**Hand-over after visit: two-jaw pneumatic gripper for robot loading**

The customer builds robot cells that load machined parts. Their fitters need a compact gripper that picks a part, centres it and lets go. We expect to sell 500 a year.

**The work**
- Parts weigh up to 4 kg and move at up to 0.5 g. At 6 bar, with pads of friction 0.2, a part must resist a 100 N pull straight out of the gripper.
- The pads touch the part 12 mm ahead of the face that the fingers bolt to.
- Each cell handles one part width. The pads must be parallel on that part, but need not be elsewhere in the travel.
- From the part, each finger must open by 7 mm or more, and be able to close 4 mm further for undersize parts.
- Opening or closing takes about 0.1 s.
- Parts may lie off centre, so one finger can meet the part first and take the whole force. The air line can reach 10 bar.

**Fitting in**
- Room, without fingers and air fittings, anywhere in the travel: 190 mm across the jaws, 80 mm deep, 115 mm along the gripper's axis. Mass up to 2.5 kg.
- Robot flange to ISO 9409-1-50, 63 mm across, with a plain adapter plate between.
- Air fittings are 1/8 NPT, both on one side.
- The customer's finger blanks are 22 mm wide, with two M6 screws 32 mm apart and two 5 mm dowels 48 mm apart.

**Living with it**
- Dry chips fall on it. Nobody will grease it on a schedule.
- Seals must be changed with the gripper's base and air tubes still on the robot.

**Money and shop**
Works cost should stay below 280 euros. We are a short-run machine shop: there is no budget for moulds or dies, and one fitter assembles at a bench, without shimming or setting by hand.

# The design

**What the brief comes down to**

A 100 N pull at friction 0.2 needs 100 / (2 × 0.2) = 250 N at each finger. Each finger travels at least 7 + 4 = 11 mm. The hardest load case is one finger taking the piston's whole force at 10 bar.

**1. Jaws that swing**

Sliding jaws keep the pads parallel at every width. With guides about 20 mm behind the finger face, 250 N acts 32 mm out: 8 N·m, or about 230 N at each end of a 35 mm guide. That means ground ways for both jaws, and a wedge or rack to turn the motion.

The customer grips one width per cell, so I let each jaw swing on a pin. A pin and a bought bush replace the ways, which serves the 280 euros. The price is that a pull along the axis also prises the jaws apart.

The pivots stand 54 mm each side of the axis. The pads are 45 mm ahead of them, and the lever arms are 44.5 mm, so finger travel is close to piston travel. A 12.7 mm stroke turns each jaw from 6.5° inward to 9.9° outward. The jaws stand level, with the pads parallel, 5.0 mm from the closed end.

**2. Bore, set between grip and wall**

I choose 44.45 mm (1 3/4 in), for which standard seals exist. With a 12.62 mm rod, the closing area is 1,427 mm². Counting 85% efficiency:

- Jaw torque at 6 bar: 0.85 × 0.6 × 1,427 × 44.5 / 2 = 16.2 N·m.
- Pull-out: 2 × 0.2 × 16,200 / (45 + 0.2 × 54) = 116 N.

A 40 mm bore gives only 92 N. A 50.8 mm bore would need a body about 76 mm deep, for force that the brief does not ask for. At 70 mm deep the chosen bore leaves 12.8 mm of wall; the ports take 11.3 mm, so 1.5 mm remains under each.

**3. One grooved spool moves both jaws**

Links would add pins and joints. Instead the rod carries a round spool with a 7.1 mm groove, and each jaw ends in a 7 mm round nose that lies in it. One spool ties the jaws together, so they centre the part. The noses slide only about 0.6 mm along the groove, and the spool may turn freely.

Jaw and lever are one piece of 42CrMo4, which saves a joint. The nose and the spool are hardened. With 1,552 N on one nose (10 bar on the full bore) over 15 mm of contact, pressure is 0.418 × √(1,552 × 210,000 / (15 × 3.5)) ≈ 1,040 MPa.

**4. Pivots for a part off centre**

One jaw then sees 1,552 N at its nose and about the same at its pad, at right angles. The pivot carries 1,552 × √2 ≈ 2,200 N.

- A PTFE-lined bush, 10 × 12 × 20 mm, bears 2,200 / (10 × 20) = 11 MPa, of the 140 MPa that such bushes carry in motion, and needs no grease.
- The 10 mm pin, held in both cheeks, bends at about 135 MPa; its core yields at about 590 MPa.
- The jaw's waist behind the nose is 5.2 × 22 mm: 1,552 × 3.8 / 99 ≈ 60 MPa, against a yield of 650 MPa for quenched and tempered 42CrMo4.

The jaws' ground flanks run between the cheeks of the housing, with 0.08 mm of play before the hard coat. Nothing is shimmed.

**5. Keeping the piston straight**

A single loaded nose pulls about 10 mm off the axis. An acetal guide ring sits behind the piston seal, and a lined bush sits in the gland, 19 mm apart with the jaws open. They carry 1,552 × 9.9 / 19.2 ≈ 800 N, or 6.6 MPa on the bush.

The piston stops on the rear wall and on the gland, so at the ends of travel the levers stop only their own jaws and fingers. Raised bosses on piston and gland leave room for air around the stops.

**6. Air, wrist and seal change**

The ports are 1/8-27 NPSF, the parallel thread in which a 1/8 NPT fitting wedges. Drillings of 2.5 mm lead to the ends of the bore, clear of the seal's path. At 130 mm/s the stroke takes 0.1 s, and air passes a drilling at 1,552 × 130 / 4.9 ≈ 41 m/s.

The rear face has four M6 threads on 54 × 54 mm. They lie 38 mm from the axis, so a 10 mm screw head clears the flange's 31.5 mm radius. The adapter plate goes on the flange first, then the gripper on the plate.

The body screws enter from the jaws' side. Housing, gland and piston therefore come off while the block keeps its plate and both tubes. There are no cables.

**7. Chips and grease**

A flush cover closes the well over the spool. The gland's hub lifts the mouth of the rod bush's seat 1.5 mm above the joint, where dirt would settle. Each jaw has a 16 mm pocket of grease for its flanks.

**Making 500 a year**

- Cylinder block and jaw housing: 6061-T6, milled and hard anodised. The bore is honed before coating and polished after.
- Jaws: quenched and tempered 42CrMo4, milled; nose hardened, bush seat honed, flanks ground.
- Piston and gland: 6061-T6, turned, with their seal grooves cut in one chucking.
- Rod and spool: 42CrMo4, turned and ground; the rod is hard chromed, the spool hardened.
- Pivot pins: 16MnCr5, turned, case hardened and ground.
- Cover and nameplate: 5052-H32 sheet, laser cut.
- Bought: seals, guide ring, bushes, screws, dowels, port caps and the check valve for the closing port.

**Assembly**

1. Press the rod bush into the gland; fit its greased seals.
2. Fit the piston's seal and guide ring, and the rod's O-ring. Screw the piston to the rod.
3. Slide on the gland, then the spool. Tighten the two end screws against each other to 6 N·m. Pack the groove with grease.
4. Set the dowels in the block and push this cartridge into the greased bore.
5. Lower the housing over the spool and tighten four M6 screws.
6. Press a bush into each jaw, grease nose and flanks, pack the pocket, and slide the jaw in from its end until its nose lies in the groove.
7. Push the pins home from the far side; lock each with a set screw.
8. Fit the cover. Test leakage, travel and force at 6 bar. Add the nameplate and port caps, and pack the check valve with the gripper.

For new seals, shut off the air and vent the closing side by hand, then take out the jaws, body screws and spool screw; the rod's O-ring also needs the piston screw out.

**Check against the brief**

| Target | Verdict |
|---|---|
| 4 kg at 0.5 g; 100 N pull-out at 6 bar | Met by calculation: 116 N with the jaws level and the pads parallel; 4 kg at 0.5 g asks at most 4 × 9.81 × 1.5 = 59 N |
| Pads 12 mm ahead of finger face | Met: 45 − 33 mm |
| Parallel on the part | Met at one width per set of fingers |
| Opens 7 mm, closes 4 mm further | Met: at least 7.7 and 4.7 mm |
| About 0.1 s | To be tested, with the check valve fitted |
| One finger first, 10 bar | Pin, bush and jaw waist met by calculation; the spool's flange, at an estimated 620 MPa, and the spool's screw under an off-centre pull, to be tested, after working out the flange's fatigue strength and the screw's preload; if short, a thicker flange or larger screw |
| 190 × 80 × 115 mm | Met: 169.4 × 72 × 101.6 mm, jaws open, over the nameplate's screws |
| 2.5 kg | Met by estimate: about 2 kg |
| Flange, fittings, finger blanks | Met: plate screws outside the 63 mm flange; both 1/8 in ports on one side; jaws 22 mm wide, M6 at 32 mm, 5 mm dowels at 48 mm |
| Chips, no scheduled greasing | To be tested |
| Seal change on the robot | Met |
| No moulds, dies or shimming | Met |
| 280 euros | Not costed; swinging jaws, one-piece levers and bought bushes serve it. To be priced before release, check valve included |

**Trade-offs I accept**

- There is no spring, so by itself the gripper lets go when the air fails. I do not accept that a 4 kg part then falls: each gripper comes with a bought pilot-operated check valve for 10 bar, with a 1/8 NPT thread and a hand vent for seal changes. The valve isn't in the model yet. The customer's fitter screws it into the closing port and runs its pilot line from the opening tube. Before release, it must be shown to hold the part with the supply cut.
- The rod has no wiper, and the slot stays open beside the cover. I accept that only if the chip test clears it; if not, the gland needs a wiper and the slot a shield.
- Smooth pads with friction 0.1 hold only 64 N, and 2 bar only 39 N. Such uses, longer fingers or faster moves need a lighter part or fingers that enclose it.

design.py (build123d, millimetres) builds the pieces and their assembly, and ends with product, the parts list, where each made piece names the folder of its shop programs. Its other words: bodies: what moves as one, the first standing still; joins: how the copies of a body hold; joints: a tree, each at 0 in the pose drawn; loose: taken away before the rest moves; flexible: thin and springy; stops: copies that meet at the end of a range; loops: pins that close a linkage; order: each copy with the way it comes from, and how far; show: about six seconds of the product at work; along: threaded on before the wire is fixed; yearly: how many are made in a year; spec: the ratings, loads, sizes and flows of such a product; drives: what moves each axis; tools: tool points with their payload.

FILE: design.py
"""Two-jaw pneumatic gripper. A double-acting piston lifts a grooved spool, which swings two mirrored lever jaws."""

from math import acos, asin, cos, degrees, pi, radians, sin, tan

from build123d import *


# The gripper's own axes: Z along the cylinder toward the jaws, zero at the body joint; X across the jaws; ports on -Y.

# Edges, fits and holes
EDGE = 0.4  # broken edge
LEAD = 0.5  # lead-in of holes and pilots
SEAL_LEAD, SEAL_SLOPE = 1, 30  # lead-in that a seal passes: length, angle to the axis
RUNNING = 0.05  # play of a sliding or piloted fit: off the shaft, or on the hole for a bought dowel
PRESS = 0.05  # interference of a press fit in metal
POINT = 140  # drill point
PITCH = {3: 0.5, 5: 0.8, 6: 1}  # ISO coarse threads
CLEAR = {3: 3.4, 5: 5.5, 6: 6.6}  # ISO 273 clearance holes
SINK = {3: 6.72, 5: 11.2}  # heads of ISO 10642 screws
HEAD_BORE_D, HEAD_BORE_H = 11, 6.5  # counterbore for an ISO 4762 M6 head
PAST_TAP, PAST_REAMER = 2, 1.5  # the drill goes on by so many pitches, and by so many millimetres

# Cylinder block
DEPTH = 70  # of block and housing; it leaves wall for the ports' threads
BLOCK_W, BLOCK_H, BLOCK_R = 68, 47.5, 3
BORE, REAR_WALL, STROKE = 44.45, 5, 12.7  # 1 3/4 in bore, 1/2 in stroke
BORE_FLOOR = REAR_WALL - BLOCK_H
SEAT_D, SEAT_H, BORE_LEAD = 50, 3, 1.5  # counterbore for the gland's flange; lead-in of the bore
PORTS_Z = (-15, -37.5)  # closing port, opening port
PORT_D, PORT_PITCH, PORT_CORE = 10.1, 25.4 / 27, 8.7  # 1/8-27 NPSF to ASME B1.20.3, the parallel port in which a 1/8 NPT fitting wedges
PORT_THREAD, PORT_DEPTH = 9.8, 11.3  # the standard's 7.9 of full thread, and two pitches for the tap's lead
AIRWAY_D, AIRWAY_SHIFT = 2.5, 2.7  # drillings, set toward the bore's ends and clear of the seal's path
AIRWAYS_Z = (PORTS_Z[0] + AIRWAY_SHIFT, PORTS_Z[1] - AIRWAY_SHIFT)
BODY_M, BODY_SCREW_L, BODY_GRID = 6, 35, (50, 47)  # body screws, from the jaws' side: the block stays on the wrist for a seal change
BODY_DOWEL_D, BODY_DOWEL_L, BODY_DOWELS = 5, 12, [(14, -26.5), (-14, 26.5)]  # ISO 2338
BODY_DOWEL_DEPTH, SLIP_DOWEL_DEPTH = 6, 6.2  # the dowels are shut in between H7 holes in the block and slip holes in the housing
MOUNT_M, THREAD_DEPTH, MOUNT_GRID = 6, 12, (54, 54)  # rear face: the screws of a plain adapter plate stand outside the 63 mm flange of ISO 9409-1-50
MOUNT_DOWEL_D, MOUNT_DOWEL_SPAN, DOWEL_DEPTH = 6, 54, 7  # H7 holes

# Jaw housing
HOUSING_L, HOUSING_H = 137, 31
JAW_W, END_PLAY = 22, 0.08  # the jaws' ground flanks run greased between the cheeks, whose hard coat takes up 0.025 of the play
SLOT_W, FLOOR = JAW_W + END_PLAY, 4.5
STEP_X, STEP_FLOOR, STEP_R = 56, 2.5, 6.5  # the floor steps down under the heels of the open jaws
WELL_D = 28  # room for the spool
COVER_W, COVER_L, COVER_T, COVER_R, COVER_GAP = 28, 52, 2.5, 4, 0.25  # flush cover over the spool
COVER_M, COVER_SCREW_L, COVER_SCREW_SPAN, COVER_THREAD = 3, 8, 40, 6.5

# Pivots
PIVOT_X, PIVOT_Z = 54, HOUSING_H / 2
PIN_D, PIN_L, PIN_HEAD_D, PIN_HEAD_L = 10, 55, 14, 20  # slid in from the far side
PIN_PLAY, PIN_SEAT_DEPTH = 0.03, 12.5  # play of journal and head; the tip stops on the flat floor of its seat in the near cheek
PULL_M, PULL_DEPTH = 5, 7  # thread to pull the pin by
SET_M, SET_L, SET_Y, SET_THREAD = 6, 8, 22.5, 11.5  # set screws, in the top of the far cheek
WAIST_D, WAIST_W = 13, 6  # groove in the head, which catches the set screw's point
NECK_W, NECK_D = 1.5, 9.4  # grinding relief under the head
CENTRE_D, CENTRE_ANGLE = 3, 60  # centre hole in the tip
BUSH_D, BUSH_L = 12, 20  # PTFE-lined wrapped bush to ISO 3547, in an H7 seat
BUSH_SEAT_H, SHOULDER_HOLE = (JAW_W + BUSH_L) / 2, 10.6  # pressed down to a shoulder, it lies in the middle of the jaw
CENTRE_H = CENTRE_D / 2 / tan(radians(CENTRE_ANGLE / 2))
FAR_CHEEK, NEAR_WALL = (DEPTH - SLOT_W) / 2, (DEPTH + SLOT_W) / 2  # both from the far side
PIN_SUNK = NEAR_WALL + PIN_SEAT_DEPTH - PIN_L
WAIST_Z = SET_Y + PIN_SUNK - DEPTH / 2

# Jaw, from its pivot, with its top level
JAW_IN, JAW_OUT, JAW_TOP, JAW_HEEL = 36, 25.5, 33, 9.5
POCKET_D, POCKET_AT = 16, (-20, 3)  # grease store for the flanks; it stays between the cheeks
TILT = 6.5  # closed, each jaw is turned inward by this angle
ARM, NOSE_D, NOSE_DROP, THROAT_R = 44.5, 7, 7, 5  # lever arm; closed, the nose lies NOSE_DROP below the pivot
FINGER_M, FINGER_SPAN, FINGER_DOWEL_D, FINGER_DOWEL_SPAN = 6, 32, 5, 48  # finger threads and H7 holes
JAW_MID = (JAW_OUT - JAW_IN) / 2
ARM_CLOSED = degrees(asin(NOSE_DROP / ARM))
ARM_DIP = ARM_CLOSED - TILT
SWING = ARM_CLOSED + degrees(asin((STROKE - NOSE_DROP) / ARM))
NOSE = Vector(-ARM * cos(radians(ARM_DIP)), -ARM * sin(radians(ARM_DIP)))
LEVEL_STROKE = NOSE_DROP + NOSE.Y  # where both jaws stand level, and the fingers parallel
NOSE_X, NOSE_Z = PIVOT_X - ARM * cos(radians(ARM_CLOSED)), PIVOT_Z - NOSE_DROP

# Seals to AS568, as bore and cord; grooves as bottom diameter and width
PISTON_SEAL, PISTON_GROOVE = (39.34, 2.62), (39.8, 3)  # size 129, four-lobed; a sliding seal's groove, 11% squeeze
ROD_SEAL, ROD_SEAL_GROOVE = (12.37, 2.62), (17.3, 3)  # size 112, four-lobed; likewise
GLAND_RING, GLAND_GROOVE = (41, 1.78), (41.7, 2.4)  # size 030
ROD_RING, ROD_GROOVE = (9.25, 1.78), (10, 2.4)  # size 012
GUIDE_T, GUIDE_W, GUIDE_GAP, GUIDE_GROOVE = 1.57, 6.35, 2, (41.25, 6.6)  # split guide ring of 0.062 x 1/4 in strip

# Piston, from its rear face
PISTON_D, PISTON_H = 43.8, 16  # the guide ring stands 0.3 proud of the lands
BOSS_D, BOSS_H = 26, 2.5  # stop faces of piston and gland, with room for air round them
PISTON_SEAL_Z, GUIDE_Z = 13.2, 7.1  # the guide ring lies behind the seal, as far from the rod bush as it can
SOCKET_H, PISTON_M, PISTON_SCREW_L = 6, 6, 12  # seat of the rod

# Drive spool, from its underside
SPOOL_D, SPOOL_NECK_D, SPOOL_FLANGE, BACKLASH = 26, 11, 3, 0.1
SPOOL_ROOT_R, SPOOL_M, SPOOL_SCREW_L = 1.5, 5, 20
SPOOL_GROOVE = NOSE_D + BACKLASH
SPOOL_H = NOSE_D + 2 * SPOOL_FLANGE
SPOOL_Z = NOSE_Z - SPOOL_H / 2

# Piston rod, from its rear end
ROD_BORE, ROD_PLAY = 12.7, 0.08  # 1/2 in; the chrome takes up 0.04 of the play
ROD_D = ROD_BORE - ROD_PLAY
ROD_Z = BORE_FLOOR + PISTON_H - SOCKET_H
ROD_L = SPOOL_Z - ROD_Z
ROD_RING_Z, PILOT_D, PILOT_H, ROD_THREAD = 3, 8, 1.5, 10.5
PILOT_SEAT_H = PILOT_H + LEAD

# Gland, from the body joint
GLAND_H = -BORE_FLOOR - PISTON_H - STROKE
GLAND_FLANGE_D, GLAND_FLANGE_H, GLAND_HOLE = 49.6, 2.8, 13  # the flange is thinner than its seat, so the body joint closes
GLAND_RING_Z, ROD_SEAL_Z = -7.5, -11
HUB_D, HUB_H = 20, 1.5  # carries the bush forward, and lifts its mouth off the well's floor, where dirt settles
ROD_BUSH_D, ROD_BUSH_L, ROD_BUSH_SEAT_H = 15.08, 9.53, 9.8  # PTFE-lined wrapped bush, 1/2 x 19/32 x 3/8 in, pressed to the floor of an H7 seat
ROD_BUSH_Z = HUB_H - ROD_BUSH_SEAT_H + ROD_BUSH_L / 2

# Nameplate, drive screws and port caps
PLATE_L, PLATE_W, PLATE_R, PLATE_SPAN = 38, 19, 3, 32
PLATE_T, PLATE_HOLE = 0.5, 2.9
TACK_HEAD_D, TACK_HEAD_H, TACK_CROWN_D = 4.1, 1.5, 1.5  # No. 2 type U drive screw
TACK_L, TACK_HOLE, TACK_DEPTH = 4.8, 2.2, 5.5  # No. 44 drill
TACK_CORE_D, TACK_FLUTES, TACK_RIB, TACK_PILOT = 2, 8, 0.3, 1.2
CAP_D, CAP_RIM, CAP_H, CAP_DIMPLE_D, CAP_DIMPLE_H = 14.5, 0.6, 1.6, 7.4, 0.5
CAP_PIP_D, CAP_PIP_H = 1, 0.2
CAP_STEM_D, CAP_STEM_L, CAP_WALL, CAP_RIB, CAP_RIBS_Z = 8.4, 6, 0.8, 0.6, (-2, -4)

# Ratings
SERVICE_BAR, MOST_BAR = 6, 10
PAST_SEALS, EFFICIENCY = 0.92, 0.85  # share of the air's force that is left at the spool, and at the jaws
REACH = 45  # from the pivots to the fingers' contact
BORE_AREA = pi * BORE**2 / 4
ROD_SIDE_AREA = BORE_AREA - pi * ROD_D**2 / 4

SEAL_RISE, BORE_RISE = (lead * tan(radians(SEAL_SLOPE)) for lead in (SEAL_LEAD, BORE_LEAD))
ON_BASE = (Align.CENTER, Align.CENTER, Align.MIN)
UNDER_TOP = (Align.CENTER, Align.CENTER, Align.MAX)


def core(m):
    """Tap drill of a metric thread."""
    return m - PITCH[m]


def point(d):
    """Length of a drill's point."""
    return d / 2 / tan(radians(POINT / 2))


def reamer_drill(d):
    """The drill that goes before a reamer."""
    return round(d) - 0.2


def polar(centre, radius, angle):
    return centre + Vector(radius * cos(radians(angle)), radius * sin(radians(angle)))


def half_section(*corners):
    """Half the section of a round piece, through corners given as radius and height."""
    with BuildSketch(Plane.XZ, mode=Mode.PRIVATE) as section:
        with BuildLine():
            Polyline(*dict.fromkeys(corners), close=True)
        make_face()
    return section.sketch


def groove(mouth_d, bottom_d, width, z):
    """Section of a square groove whose middle is at z."""
    return half_section(*[(d / 2, z + side * width / 2) for d, side in ((mouth_d, -1), (bottom_d, -1), (bottom_d, 1), (mouth_d, 1))])


def blind_hole(d, depth, drill_d, drill_depth, tip=None, lead=LEAD):
    """The room of a hole that runs down from z = 0: lead-in, finished length, and what the drill leaves beyond."""
    tip = point(drill_d) if tip is None else tip
    section = half_section((0, 0), (d / 2 + lead, 0), (d / 2, -lead), (d / 2, -depth), (drill_d / 2, -depth), (drill_d / 2, -drill_depth), (0, -drill_depth - tip))
    with BuildPart(mode=Mode.PRIVATE) as room:
        revolve(section, Axis.Z)
    return room.part


def tapped(m, depth):
    return blind_hole(m, depth, core(m), depth + PAST_TAP * PITCH[m])


def reamed(d, depth):
    return blind_hole(d, depth, reamer_drill(d), depth + PAST_REAMER)


def underside(z):
    return Plane((0, 0, z), x_dir=(1, 0, 0), z_dir=(0, 0, -1))


def port_side(z, x=0, proud=0):
    return Plane((x, -DEPTH / 2 - proud, z), x_dir=(1, 0, 0), z_dir=(0, -1, 0))


def far_side(z, x=0, sunk=0):
    return Plane((x, DEPTH / 2 - sunk, z), x_dir=(1, 0, 0), z_dir=(0, 1, 0))


def make_cylinder_block():
    mount_thread, mount_dowel = tapped(MOUNT_M, THREAD_DEPTH), reamed(MOUNT_DOWEL_D, DOWEL_DEPTH)
    body_thread, body_dowel = tapped(BODY_M, THREAD_DEPTH), reamed(BODY_DOWEL_D, BODY_DOWEL_DEPTH)
    port = blind_hole(PORT_D, PORT_THREAD, PORT_CORE, PORT_DEPTH, tip=0)
    bore = half_section((0, 0), (SEAT_D / 2 + EDGE, 0), (SEAT_D / 2, -EDGE), (SEAT_D / 2, -SEAT_H), (BORE / 2 + BORE_RISE, -SEAT_H),
                        (BORE / 2, -SEAT_H - BORE_LEAD), (BORE / 2, BORE_FLOOR), (0, BORE_FLOOR))
    with BuildPart() as block:
        with BuildSketch():
            RectangleRounded(BLOCK_W, DEPTH, BLOCK_R)
        extrude(amount=-BLOCK_H)
        fillet(block.edges().group_by(Axis.Z)[0], BLOCK_R)
        chamfer(block.edges().group_by(Axis.Z)[-1], EDGE)
        revolve(bore, Axis.Z, mode=Mode.SUBTRACT)
        with Locations(*BODY_DOWELS):
            add(body_dowel, mode=Mode.SUBTRACT)
        with GridLocations(*BODY_GRID, 2, 2):
            add(body_thread, mode=Mode.SUBTRACT)
        with Locations(underside(-BLOCK_H)):
            with GridLocations(*MOUNT_GRID, 2, 2):
                add(mount_thread, mode=Mode.SUBTRACT)
            with GridLocations(MOUNT_DOWEL_SPAN, 0, 2, 1):
                add(mount_dowel, mode=Mode.SUBTRACT)
        with Locations(*[port_side(z) for z in PORTS_Z]):
            add(port, mode=Mode.SUBTRACT)
        with Locations(*[port_side(z) for z in AIRWAYS_Z]):
            Cylinder(AIRWAY_D / 2, DEPTH / 2, align=UNDER_TOP, mode=Mode.SUBTRACT)
    return block.part


def housing_outline():
    with BuildSketch(mode=Mode.PRIVATE) as outline:
        Rectangle(HOUSING_L, DEPTH)
        chamfer(outline.vertices(), EDGE)
    return outline.sketch


def slot_outline():
    """The jaws' slot, with a lead-in at each mouth."""
    end, side = HOUSING_L / 2, SLOT_W / 2
    with BuildSketch(mode=Mode.PRIVATE) as outline:
        with BuildLine():
            Polyline((-end, 0), (-end, side + LEAD), (LEAD - end, side), (end - LEAD, side), (end, side + LEAD), (end, 0))
            mirror(about=Plane.XZ)
        make_face()
    return outline.sketch


def recess_outline():
    with BuildSketch(mode=Mode.PRIVATE) as outline:
        RectangleRounded(COVER_W + 2 * COVER_GAP, COVER_L + 2 * COVER_GAP, COVER_R + COVER_GAP)
    return outline.sketch


def make_jaw_housing():
    cover_thread, set_thread = tapped(COVER_M, COVER_THREAD), tapped(SET_M, SET_THREAD)
    head_room = blind_hole(HEAD_BORE_D, HEAD_BORE_H, CLEAR[BODY_M], HOUSING_H + 1, lead=EDGE)
    body_dowel = reamed(BODY_DOWEL_D + RUNNING, SLIP_DOWEL_DEPTH)
    head_seat = reamed(PIN_HEAD_D, FAR_CHEEK + LEAD)
    tip_seat = blind_hole(PIN_D, PIN_SEAT_DEPTH - LEAD, reamer_drill(PIN_D), PIN_SEAT_DEPTH, tip=0)
    tack_hole = blind_hole(TACK_HOLE, TACK_DEPTH, TACK_HOLE, TACK_DEPTH, lead=EDGE)
    outline, slot, recess = housing_outline(), slot_outline(), recess_outline()
    with BuildPart() as housing:
        extrude(outline, HOUSING_H)
        with BuildSketch(Plane.XY.offset(FLOOR)):
            add(slot)
        extrude(amount=HOUSING_H, mode=Mode.SUBTRACT)
        with BuildSketch(Plane.XY.offset(STEP_FLOOR)) as steps:
            add(slot)
            Rectangle(2 * STEP_X, DEPTH, mode=Mode.SUBTRACT)
            fillet(steps.vertices().group_by(lambda v: abs(v.X))[0], STEP_R)
        extrude(amount=FLOOR, mode=Mode.SUBTRACT)
        levels = housing.edges().group_by(Axis.Z)
        chamfer(levels[0] + levels[-1], EDGE)
        with Locations(underside(0)):
            CounterSinkHole(WELL_D / 2, WELL_D / 2 + LEAD, counter_sink_angle=90)
        with BuildSketch(Plane.XY.offset(HOUSING_H)):
            add(recess)
        extrude(amount=-COVER_T, mode=Mode.SUBTRACT)
        with BuildSketch(Plane.XY.offset(HOUSING_H - EDGE)):
            add(recess)
        extrude(amount=EDGE, taper=-45, mode=Mode.SUBTRACT)
        with Locations((0, 0, HOUSING_H - COVER_T)):
            with GridLocations(0, COVER_SCREW_SPAN, 1, 2):
                add(cover_thread, mode=Mode.SUBTRACT)
        with Locations((0, 0, HOUSING_H)):
            with GridLocations(*BODY_GRID, 2, 2):
                add(head_room, mode=Mode.SUBTRACT)
        with Locations(*[Pos(x, y) * underside(0).location for x, y in BODY_DOWELS]):
            add(body_dowel, mode=Mode.SUBTRACT)
        for seat, sunk in ((head_seat, 0), (tip_seat, NEAR_WALL)):
            with Locations(far_side(PIVOT_Z, PIVOT_X, sunk), far_side(PIVOT_Z, -PIVOT_X, sunk)):
                add(seat, mode=Mode.SUBTRACT)
        with Locations((PIVOT_X, SET_Y, HOUSING_H), (-PIVOT_X, SET_Y, HOUSING_H)):
            add(set_thread, mode=Mode.SUBTRACT)
        with Locations(port_side(HOUSING_H / 2)):
            with GridLocations(PLATE_SPAN, 0, 2, 1):
                add(tack_hole, mode=Mode.SUBTRACT)
    return housing.part


def jaw_outline():
    """A square block with a round nose on a waisted tail. Its underside is eased, to lie level with the slot's floor when closed."""
    nose_r, apart = NOSE_D / 2, NOSE_D / 2 + THROAT_R
    up = degrees(acos((-JAW_IN - THROAT_R - NOSE.X) / apart))
    down = 2 * ARM_DIP - up
    above, below = polar(NOSE, apart, up), polar(NOSE, apart, down)
    run_out = degrees(asin((-nose_r - apart * sin(radians(down + TILT))) / THROAT_R)) - TILT
    toe = polar(below, THROAT_R, run_out)
    eased = toe.X + (toe.Y + JAW_HEEL) / tan(radians(TILT))
    throat = polar(above, THROAT_R, 0)
    with BuildSketch(mode=Mode.PRIVATE) as outline:
        with BuildLine():
            Polyline(toe, (eased, -JAW_HEEL), (JAW_OUT, -JAW_HEEL), (JAW_OUT, JAW_TOP), (-JAW_IN, JAW_TOP), throat)
            ThreePointArc(throat, polar(above, THROAT_R, -90), polar(NOSE, nose_r, up))
            ThreePointArc(polar(NOSE, nose_r, up), polar(NOSE, nose_r, 180), polar(NOSE, nose_r, down))
            ThreePointArc(polar(NOSE, nose_r, down), polar(below, THROAT_R, 90), toe)
        make_face()
        chamfer([v for v in outline.vertices() if v.X > 0 or v.Y > JAW_TOP / 2], LEAD)
    return outline.sketch


def make_jaw():
    outline = jaw_outline()
    finger_thread, finger_dowel = tapped(FINGER_M, THREAD_DEPTH), reamed(FINGER_DOWEL_D, DOWEL_DEPTH)
    with BuildPart() as jaw:
        with BuildSketch(Plane.XZ):
            add(outline)
        extrude(amount=JAW_W / 2, both=True)
        with Locations(Plane.XZ.offset(JAW_W / 2)):
            CounterBoreHole(SHOULDER_HOLE / 2, BUSH_D / 2, BUSH_SEAT_H)
            with Locations(POCKET_AT):
                Hole(POCKET_D / 2)
        flanks = jaw.edges().group_by(Axis.Y)
        chamfer(flanks[0] + flanks[-1], EDGE)
        with Locations((JAW_MID, 0, JAW_TOP)):
            with GridLocations(FINGER_SPAN, 0, 2, 1):
                add(finger_thread, mode=Mode.SUBTRACT)
            with GridLocations(FINGER_DOWEL_SPAN, 0, 2, 1):
                add(finger_dowel, mode=Mode.SUBTRACT)
    return jaw.part


def make_pivot_pin():
    """The head's face is at z = 0, the journal toward -Z."""
    head, journal = (PIN_HEAD_D - PIN_PLAY) / 2, (PIN_D - PIN_PLAY) / 2
    section = half_section((0, 0), (head - EDGE, 0), (head, -EDGE), (head, EDGE - PIN_HEAD_L), (head - EDGE, -PIN_HEAD_L), (journal, -PIN_HEAD_L),
                           (journal, SEAL_LEAD - PIN_L), (journal - SEAL_RISE, -PIN_L), (CENTRE_D / 2, -PIN_L), (0, CENTRE_H - PIN_L))
    grooves = [groove(PIN_HEAD_D, NECK_D, NECK_W, -PIN_HEAD_L - NECK_W / 2), groove(PIN_HEAD_D, WAIST_D, WAIST_W, WAIST_Z)]
    pull_thread = tapped(PULL_M, PULL_DEPTH)
    with BuildPart() as pin:
        revolve(section, Axis.Z)
        revolve(grooves, Axis.Z, mode=Mode.SUBTRACT)
        add(pull_thread, mode=Mode.SUBTRACT)
    return pin.part


def make_piston():
    r, boss, socket, hole, head = PISTON_D / 2, BOSS_D / 2, ROD_BORE / 2, CLEAR[PISTON_M] / 2, HEAD_BORE_D / 2
    section = half_section((head + EDGE, 0), (boss - EDGE, 0), (boss, EDGE), (boss, BOSS_H), (r - LEAD, BOSS_H), (r, BOSS_H + LEAD),
                           (r, PISTON_H - LEAD), (r - LEAD, PISTON_H), (socket + SEAL_RISE, PISTON_H), (socket, PISTON_H - SEAL_LEAD),
                           (socket, PISTON_H - SOCKET_H), (hole, PISTON_H - SOCKET_H), (hole, HEAD_BORE_H), (head, HEAD_BORE_H), (head, EDGE))
    grooves = [groove(BORE, *PISTON_GROOVE, PISTON_SEAL_Z), groove(BORE, *GUIDE_GROOVE, GUIDE_Z)]
    with BuildPart() as piston:
        revolve(section, Axis.Z)
        revolve(grooves, Axis.Z, mode=Mode.SUBTRACT)
    return piston.part


def make_piston_rod():
    r, pilot, top = ROD_D / 2, (PILOT_D - RUNNING) / 2, ROD_L + PILOT_H
    section = half_section((0, 0), (r - EDGE, 0), (r, EDGE), (r, ROD_L - SEAL_LEAD), (r - SEAL_RISE, ROD_L), (pilot, ROD_L), (pilot, top - EDGE), (pilot - EDGE, top), (0, top))
    ring_groove = groove(ROD_BORE, *ROD_GROOVE, ROD_RING_Z)
    spool_thread, piston_thread = tapped(SPOOL_M, ROD_THREAD), tapped(PISTON_M, ROD_THREAD)
    with BuildPart() as rod:
        revolve(section, Axis.Z)
        revolve(ring_groove, Axis.Z, mode=Mode.SUBTRACT)
        with Locations((0, 0, top)):
            add(spool_thread, mode=Mode.SUBTRACT)
        with Locations(underside(0)):
            add(piston_thread, mode=Mode.SUBTRACT)
    return rod.part


def make_drive_spool():
    with BuildPart() as spool:
        Cylinder(SPOOL_D / 2, SPOOL_H, align=ON_BASE)
        chamfer(spool.edges().filter_by(GeomType.CIRCLE), EDGE)
        with BuildSketch(Plane.XZ) as waist:
            with Locations((SPOOL_NECK_D / 2, SPOOL_H / 2)):
                Rectangle(SPOOL_D, SPOOL_GROOVE, align=(Align.MIN, Align.CENTER))
            fillet(waist.vertices().group_by(Axis.X)[0], SPOOL_ROOT_R)
        revolve(axis=Axis.Z, mode=Mode.SUBTRACT)
        mouth = spool.edges().filter_by(GeomType.CIRCLE).filter_by(lambda e: abs(e.radius - SPOOL_D / 2) < 1e-3 and abs(e.arc_center.Z - SPOOL_H / 2) < SPOOL_GROOVE * 0.6)
        chamfer(mouth, EDGE)
        with Locations((0, 0, SPOOL_H)):
            CounterSinkHole(CLEAR[SPOOL_M] / 2, SINK[SPOOL_M] / 2, counter_sink_angle=90)
        Cylinder(PILOT_D / 2, PILOT_SEAT_H, align=ON_BASE, mode=Mode.SUBTRACT)
        chamfer(spool.faces().sort_by(Axis.Z)[0].inner_wires()[0].edges(), EDGE)
    return spool.part


def make_gland():
    flange, r, boss, seat, hole = GLAND_FLANGE_D / 2, (BORE - RUNNING) / 2, BOSS_D / 2, ROD_BUSH_D / 2, GLAND_HOLE / 2
    rim, hub, floor = BOSS_H - GLAND_H, HUB_D / 2, HUB_H - ROD_BUSH_SEAT_H
    section = half_section((hub, 0), (flange - EDGE, 0), (flange, -EDGE), (flange, -GLAND_FLANGE_H), (r, -GLAND_FLANGE_H), (r, rim + LEAD), (r - LEAD, rim),
                           (boss, rim), (boss, EDGE - GLAND_H), (boss - EDGE, -GLAND_H), (hole + EDGE, -GLAND_H), (hole, EDGE - GLAND_H),
                           (hole, floor), (seat, floor), (seat, HUB_H - LEAD), (seat + LEAD, HUB_H), (hub - EDGE, HUB_H), (hub, HUB_H - EDGE))
    grooves = [groove(BORE, *GLAND_GROOVE, GLAND_RING_Z), groove(ROD_BORE, *ROD_SEAL_GROOVE, ROD_SEAL_Z)]
    with BuildPart() as gland:
        revolve(section, Axis.Z)
        revolve(grooves, Axis.Z, mode=Mode.SUBTRACT)
    return gland.part


def make_cover():
    with BuildPart() as cover:
        with BuildSketch():
            RectangleRounded(COVER_W, COVER_L, COVER_R)
        extrude(amount=COVER_T)
        with Locations((0, 0, COVER_T)):
            with GridLocations(0, COVER_SCREW_SPAN, 1, 2):
                CounterSinkHole(CLEAR[COVER_M] / 2, SINK[COVER_M] / 2, counter_sink_angle=90)
    return cover.part


def make_nameplate():
    with BuildPart() as plate:
        with BuildSketch():
            RectangleRounded(PLATE_L, PLATE_W, PLATE_R)
            with GridLocations(PLATE_SPAN, 0, 2, 1):
                Circle(PLATE_HOLE / 2, mode=Mode.SUBTRACT)
        extrude(amount=PLATE_T)
    return plate.part


def make_drive_screw():
    # Its ribs cut themselves into the drilled hole; they are drawn straight, and only up to its wall
    shank, crown = TACK_CORE_D / 2, (TACK_CROWN_D / 2, TACK_HEAD_H)
    with BuildPart() as screw:
        with BuildSketch(Plane.XZ):
            with BuildLine():
                Polyline(crown, (0, TACK_HEAD_H), (0, -TACK_L), (shank - EDGE, -TACK_L), (shank, EDGE - TACK_L), (shank, 0), (TACK_HEAD_D / 2, 0))
                TangentArc((TACK_HEAD_D / 2, 0), crown, tangent=(0, 1))
            make_face()
        revolve(axis=Axis.Z)
        with BuildSketch():
            with PolarLocations(0, TACK_FLUTES):
                Rectangle((TACK_HOLE + PRESS) / 2, TACK_RIB, align=(Align.MIN, Align.CENTER))
        extrude(amount=TACK_PILOT - TACK_L)
    return screw.part


def make_port_cap():
    """A domed button on a hollow stem, whose ribs catch in the port's thread."""
    stem, dimple = CAP_STEM_D / 2, CAP_DIMPLE_D / 2
    ribs = [groove(CAP_STEM_D, PORT_D, CAP_RIB, z) for z in CAP_RIBS_Z]
    with BuildPart() as cap:
        with BuildSketch(Plane.XZ):
            with BuildLine():
                Polyline((dimple, CAP_H), (dimple, CAP_H - CAP_DIMPLE_H), (0, CAP_H - CAP_DIMPLE_H), (0, 0), (stem - CAP_WALL, 0),
                         (stem - CAP_WALL, -CAP_STEM_L), (stem - EDGE, -CAP_STEM_L), (stem, EDGE - CAP_STEM_L), (stem, 0), (CAP_D / 2, 0), (CAP_D / 2, CAP_RIM))
                TangentArc((dimple, CAP_H), (CAP_D / 2, CAP_RIM), tangent=(1, 0))
            make_face()
        revolve(axis=Axis.Z)
        revolve(ribs, Axis.Z)
        with Locations((0, 0, CAP_H - CAP_DIMPLE_H)):
            Cylinder(CAP_PIP_D / 2, CAP_PIP_H, align=ON_BASE)
    return cap.part


def make_guide_ring():
    with BuildPart() as ring:
        with BuildSketch():
            Circle(GUIDE_GROOVE[0] / 2 + GUIDE_T)
            Circle(GUIDE_GROOVE[0] / 2, mode=Mode.SUBTRACT)
            Rectangle(GUIDE_GAP, BORE, align=(Align.CENTER, Align.MIN), mode=Mode.SUBTRACT)
        extrude(amount=GUIDE_W / 2, both=True)
    return ring.part


def wrapped_bush(bore, seat_d, length):
    """Steel back, bronze and PTFE lining. Its butt joint closes in the seat, and is not drawn"""
    with BuildPart() as bush:
        Cylinder((seat_d + PRESS) / 2, length)
        chamfer(bush.edges().filter_by(GeomType.CIRCLE), EDGE)
        Hole(bore / 2)
    return bush.part


def four_lobed_ring(bore, cord):
    """Drawn free of squeeze."""
    lobe = cord / 5
    with BuildPart() as ring:
        with BuildSketch(Plane.XZ):
            with Locations(((bore + cord) / 2, 0)):
                Rectangle(cord - lobe, cord - lobe)
                with GridLocations(cord - 2 * lobe, cord - 2 * lobe, 2, 2):
                    Circle(lobe)
        revolve(axis=Axis.Z)
    return ring.part


def o_ring(bore, cord):
    """Drawn free of squeeze."""
    with BuildPart() as ring:
        Torus((bore + cord) / 2, cord / 2)
    return ring.part


def cap_screw(length):
    """ISO 4762 M6."""
    m, head_d, key, socket = 6, 10, 5, 3.3
    with BuildPart() as screw:
        Cylinder(head_d / 2, m, align=ON_BASE)
        Cylinder(m / 2, length, align=UNDER_TOP)
        ends = screw.edges().filter_by(GeomType.CIRCLE).sort_by(Axis.Z)
        chamfer([ends[0], ends[-1]], m / 10)
        with BuildSketch(Plane.XY.offset(m)):
            RegularPolygon(key / 2, 6, major_radius=False)
        extrude(amount=-socket, mode=Mode.SUBTRACT)
    return screw.part


def countersunk_screw(m, length):
    """ISO 10642."""
    key, socket = {3: (2, 1.1), 5: (3, 1.9)}[m]
    r, head, tip = m / 2, SINK[m] / 2, m / 10
    section = half_section((0, 0), (head, 0), (r, r - head), (r, tip - length), (r - tip, -length), (0, -length))
    with BuildPart() as screw:
        revolve(section, Axis.Z)
        with BuildSketch():
            RegularPolygon(key / 2, 6, major_radius=False)
        extrude(amount=-socket, mode=Mode.SUBTRACT)
    return screw.part


def make_set_screw():
    """ISO 4026 M6."""
    key, socket = 3, 3.1
    with BuildPart() as screw:
        Cylinder(SET_M / 2, SET_L, align=UNDER_TOP)
        chamfer(screw.edges().sort_by(Axis.Z)[0], SET_M / 10)
        with BuildSketch():
            RegularPolygon(key / 2, 6, major_radius=False)
        extrude(amount=-socket, mode=Mode.SUBTRACT)
    return screw.part


def make_body_dowel():
    with BuildPart() as dowel:
        Cylinder(BODY_DOWEL_D / 2, BODY_DOWEL_L, align=ON_BASE)
        chamfer(dowel.edges().filter_by(GeomType.CIRCLE), LEAD)
    return dowel.part


LYING = Location(Plane((0, 0, DEPTH / 2), x_dir=(0, 1, 0), z_dir=(-1, 0, 0)))
JAWS = [LYING * Rot(0, 0, turn) * Pos(PIVOT_X, 0, PIVOT_Z) * Rot(0, -TILT, 0) for turn in (0, 180)]


def on_axis(z):
    return LYING * Pos(0, 0, z)


def at(x, y, z):
    """A point of the gripper, where it lies."""
    return list((LYING * Pos(x, y, z)).position)


if __name__ == "__main__":
    jaw, pivot_bush, pivot_pin = make_jaw(), wrapped_bush(PIN_D, BUSH_D, BUSH_L), make_pivot_pin()
    body_screw, body_dowel, cover_screw = cap_screw(BODY_SCREW_L), make_body_dowel(), countersunk_screw(COVER_M, COVER_SCREW_L)
    set_screw, drive_screw, port_cap = make_set_screw(), make_drive_screw(), make_port_cap()
    assembly = Compound(children=[
        LYING * make_cylinder_block(),  # Cylinder block-1
        LYING * make_jaw_housing(),  # Jaw housing-1
        *[place * jaw for place in JAWS],  # Jaw
        *[place * Rot(90, 0, 0) * pivot_bush for place in JAWS],  # Pivot bush
        *[LYING * far_side(PIVOT_Z, x, PIN_SUNK).location * pivot_pin for x in (PIVOT_X, -PIVOT_X)],  # Pivot pin
        *[LYING * Pos(x, SET_Y, PIVOT_Z + WAIST_D / 2 + SET_L) * set_screw for x in (PIVOT_X, -PIVOT_X)],  # Set screw
        on_axis(BORE_FLOOR) * make_piston(),  # Piston-1
        on_axis(BORE_FLOOR + PISTON_SEAL_Z) * four_lobed_ring(*PISTON_SEAL),  # Piston seal-1
        on_axis(BORE_FLOOR + GUIDE_Z) * make_guide_ring(),  # Guide ring-1
        on_axis(BORE_FLOOR + HEAD_BORE_H) * Rot(180, 0, 0) * cap_screw(PISTON_SCREW_L),  # Piston screw-1
        on_axis(ROD_Z) * make_piston_rod(),  # Piston rod-1
        on_axis(ROD_Z + ROD_RING_Z) * o_ring(*ROD_RING),  # Rod O-ring-1
        on_axis(SPOOL_Z) * make_drive_spool(),  # Drive spool-1
        on_axis(SPOOL_Z + SPOOL_H) * countersunk_screw(SPOOL_M, SPOOL_SCREW_L),  # Spool screw-1
        LYING * make_gland(),  # Gland-1
        on_axis(ROD_BUSH_Z) * wrapped_bush(ROD_BORE, ROD_BUSH_D, ROD_BUSH_L),  # Rod bush-1
        on_axis(ROD_SEAL_Z) * four_lobed_ring(*ROD_SEAL),  # Rod seal-1
        on_axis(GLAND_RING_Z) * o_ring(*GLAND_RING),  # Gland O-ring-1
        *[on_axis(HOUSING_H - HEAD_BORE_H) * place * body_screw for place in GridLocations(*BODY_GRID, 2, 2)],  # Body screw
        *[on_axis(-BODY_DOWEL_DEPTH) * Pos(x, y) * body_dowel for x, y in BODY_DOWELS],  # Body dowel
        on_axis(HOUSING_H - COVER_T) * make_cover(),  # Cover-1
        *[on_axis(HOUSING_H) * place * cover_screw for place in GridLocations(0, COVER_SCREW_SPAN, 1, 2)],  # Cover screw
        LYING * port_side(HOUSING_H / 2).location * make_nameplate(),  # Nameplate-1
        *[LYING * port_side(HOUSING_H / 2, side * PLATE_SPAN / 2, PLATE_T).location * drive_screw for side in (1, -1)],  # Drive screw
        *[LYING * port_side(z).location * port_cap for z in PORTS_Z],  # Port cap
    ])

FORWARD, BACK, UP, DOWN = [-1, 0, 0], [1, 0, 0], [0, 0, 1], [0, 0, -1]
RATED_N, PEAK_N = (round(PAST_SEALS * bar / 10 * ROD_SIDE_AREA) for bar in (SERVICE_BAR, MOST_BAR))  # closing, which is the weaker way
MOST_N = round(MOST_BAR / 10 * BORE_AREA)  # opening, with nothing lost
GRIP_NMM = round(EFFICIENCY * SERVICE_BAR / 10 * ROD_SIDE_AREA * ARM / 2)  # closing, each jaw


def copies(name, count):
    return [f"{name}-{k}" for k in range(1, count + 1)]


def step(put, way, travel):
    return {"put": [put] if isinstance(put, str) else put, "from": way, "travel": travel}


def jaw_group(k, open_side):
    return {"group": f"jaw {k}", "steps": [{"put": [f"Jaw-{k}"]}, step(f"Pivot bush-{k}", open_side, 25)]}


product = {
    "name": "Two-jaw pneumatic gripper, 8641",
    "yearly": 500,
    "pieces": {
        "Cylinder block": {"folder": "cylinder_block", "material": "aluminium 6061-T6", "finish": "#3f434d anodised aluminium"},
        "Jaw housing": {"folder": "jaw_housing", "material": "aluminium 6061-T6", "finish": "#121a26 anodised aluminium"},
        "Jaw": {"folder": "jaw", "material": "alloy steel 42CrMo4", "finish": "#12161c blackened steel"},
        "Pivot pin": {"folder": "pivot_pin", "material": "case-hardening steel 16MnCr5", "finish": "blackened steel"},
        "Piston": {"folder": "piston", "material": "aluminium 6061-T6", "finish": "aluminium"},
        "Piston rod": {"folder": "piston_rod", "material": "alloy steel 42CrMo4", "finish": "chrome"},
        "Drive spool": {"folder": "drive_spool", "material": "alloy steel 42CrMo4", "finish": "blackened steel"},
        "Gland": {"folder": "gland", "material": "aluminium 6061-T6", "finish": "aluminium"},
        "Cover": {"folder": "cover", "material": "aluminium 5052-H32", "finish": "#121a26 anodised aluminium"},
        "Nameplate": {"folder": "nameplate", "material": "aluminium 5052-H32", "finish": "aluminium"},
        "Pivot bush": {"bought": f"self-lubricating PTFE-lined wrapped bush ISO 3547 {PIN_D}x{BUSH_D}x{BUSH_L}", "material": "steel", "finish": "bronze"},
        "Rod bush": {"bought": "self-lubricating PTFE-lined wrapped bush 1/2 x 19/32 x 3/8 in", "material": "steel", "finish": "bronze"},
        "Piston seal": {"bought": "X-ring seal AS568-129 39.34x2.62 NBR 70", "material": "rubber NBR", "finish": "black rubber"},
        "Rod seal": {"bought": "X-ring seal AS568-112 12.37x2.62 NBR 70", "material": "rubber NBR", "finish": "black rubber"},
        "Gland O-ring": {"bought": "ORING 41x1.78", "material": "rubber NBR"},
        "Rod O-ring": {"bought": "ORING 9.25x1.78", "material": "rubber NBR"},
        "Guide ring": {"bought": "split piston guide ring 1 3/4 x 0.062 x 1/4 in", "material": "acetal (POM)", "finish": "white plastic", "flexible": True},
        "Piston screw": {"bought": f"ISO4762 M{PISTON_M}x{PISTON_SCREW_L}"},
        "Spool screw": {"bought": f"ISO10642 M{SPOOL_M}x{SPOOL_SCREW_L}"},
        "Body screw": {"bought": f"ISO4762 M{BODY_M}x{BODY_SCREW_L}"},
        "Set screw": {"bought": f"ISO4026 M{SET_M}x{SET_L}"},
        "Body dowel": {"bought": f"ISO2338 {BODY_DOWEL_D}x{BODY_DOWEL_L}"},
        "Cover screw": {"bought": f"ISO10642 M{COVER_M}x{COVER_SCREW_L}"},
        "Drive screw": {"bought": "round-head drive screw type U, knurled, No. 2 x 3/16 in", "material": "steel", "finish": "zinc steel"},
        "Port cap": {"bought": "push-in shipping plug for 1/8 NPT", "material": "LDPE", "finish": "#e8621c plastic"},
    },
    "bodies": {
        "body": ["Cylinder block-1", "Jaw housing-1"],
        "piston": ["Piston-1", "Piston seal-1", "Guide ring-1", "Piston screw-1", "Piston rod-1", "Rod O-ring-1", "Drive spool-1", "Spool screw-1"],
        "upper jaw": ["Jaw-1", "Pivot bush-1"],
        "lower jaw": ["Jaw-2", "Pivot bush-2"],
        "front cap": ["Port cap-1"],
        "rear cap": ["Port cap-2"],
    },
    "joins": [
        *[[f"Pivot bush-{k}", f"Jaw-{k}", "press"] for k in (1, 2)],
        ["Rod bush-1", "Gland-1", "press"],
        *[[screw, "Jaw housing-1", "press"] for screw in copies("Drive screw", 2)],
        # The glue is removable threadlocker
        *[[screw, "Piston rod-1", "glue"] for screw in ("Piston screw-1", "Spool screw-1")],
        *[[screw, "Cylinder block-1", "glue"] for screw in copies("Body screw", 4)],
        *[[screw, "Jaw housing-1", "glue"] for screw in copies("Set screw", 2) + copies("Cover screw", 2)],
    ],
    "joints": [
        {"name": "piston", "type": "slide", "on": "body", "moves": "piston", "at": at(0, 0, ROD_BUSH_Z), "axis": FORWARD, "range": [0, STROKE]},
        {"name": "upper jaw", "type": "hinge", "on": "body", "moves": "upper jaw", "at": at(PIVOT_X, 0, PIVOT_Z), "axis": DOWN, "range": [0, SWING]},
        {"name": "lower jaw", "type": "hinge", "on": "body", "moves": "lower jaw", "at": at(-PIVOT_X, 0, PIVOT_Z), "axis": UP, "range": [0, SWING]},
        *[{"name": cap, "type": "slide", "on": "body", "moves": cap, "at": at(0, -DEPTH / 2, z), "axis": UP, "range": [0, 2 * CAP_STEM_L], "loose": True}
          for cap, z in zip(("front cap", "rear cap"), PORTS_Z)],
    ],
    "loops": [
        {"between": ["piston", "upper jaw"], "type": "slot", "at": at(NOSE_X, 0, NOSE_Z), "axis": UP, "along": [0, 1, 0]},
        {"between": ["piston", "lower jaw"], "type": "slot", "at": at(-NOSE_X, 0, NOSE_Z), "axis": UP, "along": [0, 1, 0]},
    ],
    "stops": [
        {"joint": "piston", "at": 0, "between": ["Piston-1", "Cylinder block-1"]},
        {"joint": "piston", "at": STROKE, "between": ["Piston-1", "Gland-1"]},
    ],
    # Supply: air at 2 to 10 bar from the host's 5/2 valve, once the shipping caps are out. The rear port opens the jaws, the front port closes them.
    # Nothing in the gripper is electric, and the grip goes when the air fails.
    # The forces are those of closing; opening gives 9% more
    "drives": [{"joint": "piston", "by": ["Cylinder block-1", "Piston-1"], "rated": RATED_N, "peak": PEAK_N, "speed": 130, "brake": False}],
    # The payload is rated at 6 bar, with a friction of 0.2 at REACH. A pull along the axis also prises the jaws apart, and the part slips at 116 N:
    # a safety factor of 2 up to 0.5 g. Faster moves, longer fingers or less air need fingers that enclose the part.
    # The part is held between the user's fingers on both jaws, not on one
    "tools": [{"on": "Jaw-1", "at": at(0, 0, PIVOT_Z + REACH), "payload_kg": 4}],
    # Greased for life. Bore, rod, seals and guide ring get a film of NLGI 2 lithium grease that suits NBR; noses, spool and flanks an extreme-pressure grease with MoS2.
    # The bushes need none. With the jaws open, a grease gun's needle reaches the spool's groove beside the cover.
    # Seals and guide ring are stretched or folded into their grooves, not pushed straight on
    "order": [
        {"group": "gland", "steps": [
            {"put": ["Gland-1"]},
            step("Rod bush-1", FORWARD, 12),
            step("Rod seal-1", BACK, 8),  # greased, between its lobes too
            step("Gland O-ring-1", BACK, 10),
        ]},
        {"group": "rod", "steps": [{"put": ["Piston rod-1"]}, step("Rod O-ring-1", BACK, 8)]},
        {"group": "cartridge", "steps": [
            {"put": ["Piston-1"]},
            step("Piston seal-1", FORWARD, 8),  # greased, between its lobes too
            step("Guide ring-1", BACK, 14),
            step("@rod", FORWARD, 12),
            step("Piston screw-1", BACK, 22),
            step("@gland", FORWARD, 22),
            step("Drive spool-1", FORWARD, 6),  # its groove is then packed with grease
            step("Spool screw-1", FORWARD, 24),  # tightened against the piston screw, to 6 N m
        ]},
        jaw_group(1, UP),
        jaw_group(2, DOWN),
        {"put": ["Cylinder block-1"]},
        step(copies("Body dowel", 2), FORWARD, 10),
        step("@cartridge", FORWARD, 46),  # into the greased bore
        step("Jaw housing-1", FORWARD, 20),
        step(copies("Body screw", 4), FORWARD, 45),
        step("@jaw 1", [0, 1, 0], 66),  # each with nose and flanks greased, and its pocket packed
        step("@jaw 2", [0, -1, 0], 66),
        step(copies("Pivot pin", 2), DOWN, 62),  # pushed home
        step(copies("Set screw", 2), FORWARD, 12),  # tightened to 4 N m
        step("Cover-1", FORWARD, 20),
        step(copies("Cover screw", 2), FORWARD, 24),
        step("Nameplate-1", UP, 5),
        step(copies("Drive screw", 2), UP, 8),
        step(copies("Port cap", 2), UP, 10),
    ],
    "show": [
        {"move": {"front cap": 2 * CAP_STEM_L, "rear cap": 2 * CAP_STEM_L}, "seconds": 0.6},  # the caps come out
        {"move": {"piston": STROKE}, "seconds": 1},  # open
        {"move": {"piston": LEVEL_STROKE}, "seconds": 0.8},  # grip
        {"move": {"piston": LEVEL_STROKE}, "seconds": 0.6},  # hold
        {"move": {"piston": STROKE}, "seconds": 0.7},  # let go
        {"move": {"piston": 0}, "seconds": 0.8},
        {"move": {"piston": STROKE}, "seconds": 0.7},
        {"move": {"piston": 0}, "seconds": 0.7},
    ],
    "spec": {
        "grams": 1900,
        # The ports are NPSF: a 1/8 NPT fitting is hand tight 3 to 4 mm in, and made up by 7 mm
        "mates": [["Cylinder block-1", "NPT 1/8"], ["Cylinder block-1", "M6"], ["Jaw-1", "M6"], ["Jaw-2", "M6"]],
        "work": [{"drive": "piston", "by": "fluid", "out": out, "travel": SWING, "newtons": GRIP_NMM, "rated": RATED_N} for out in ("upper jaw", "lower jaw")],
        "loads": [{"in": "Cylinder block-1", "bar": MOST_BAR}, {"joint": "piston", "newtons": MOST_N},
                  {"joint": "upper jaw", "newton_metres": round(MOST_N * ARM / 1000)}],  # a part off centre meets one jaw first
        "flows": [{"of": "air", "bar": MOST_BAR, "in": at(0, CAP_STEM_L + 1 - DEPTH / 2, port), "out": at(0, (BORE + BOSS_D) / 4, room), "bore": 2}
                  for port, room in zip(PORTS_Z, (BOSS_H / 2 - GLAND_H, BORE_FLOOR + BOSS_H / 2))],
    },
}
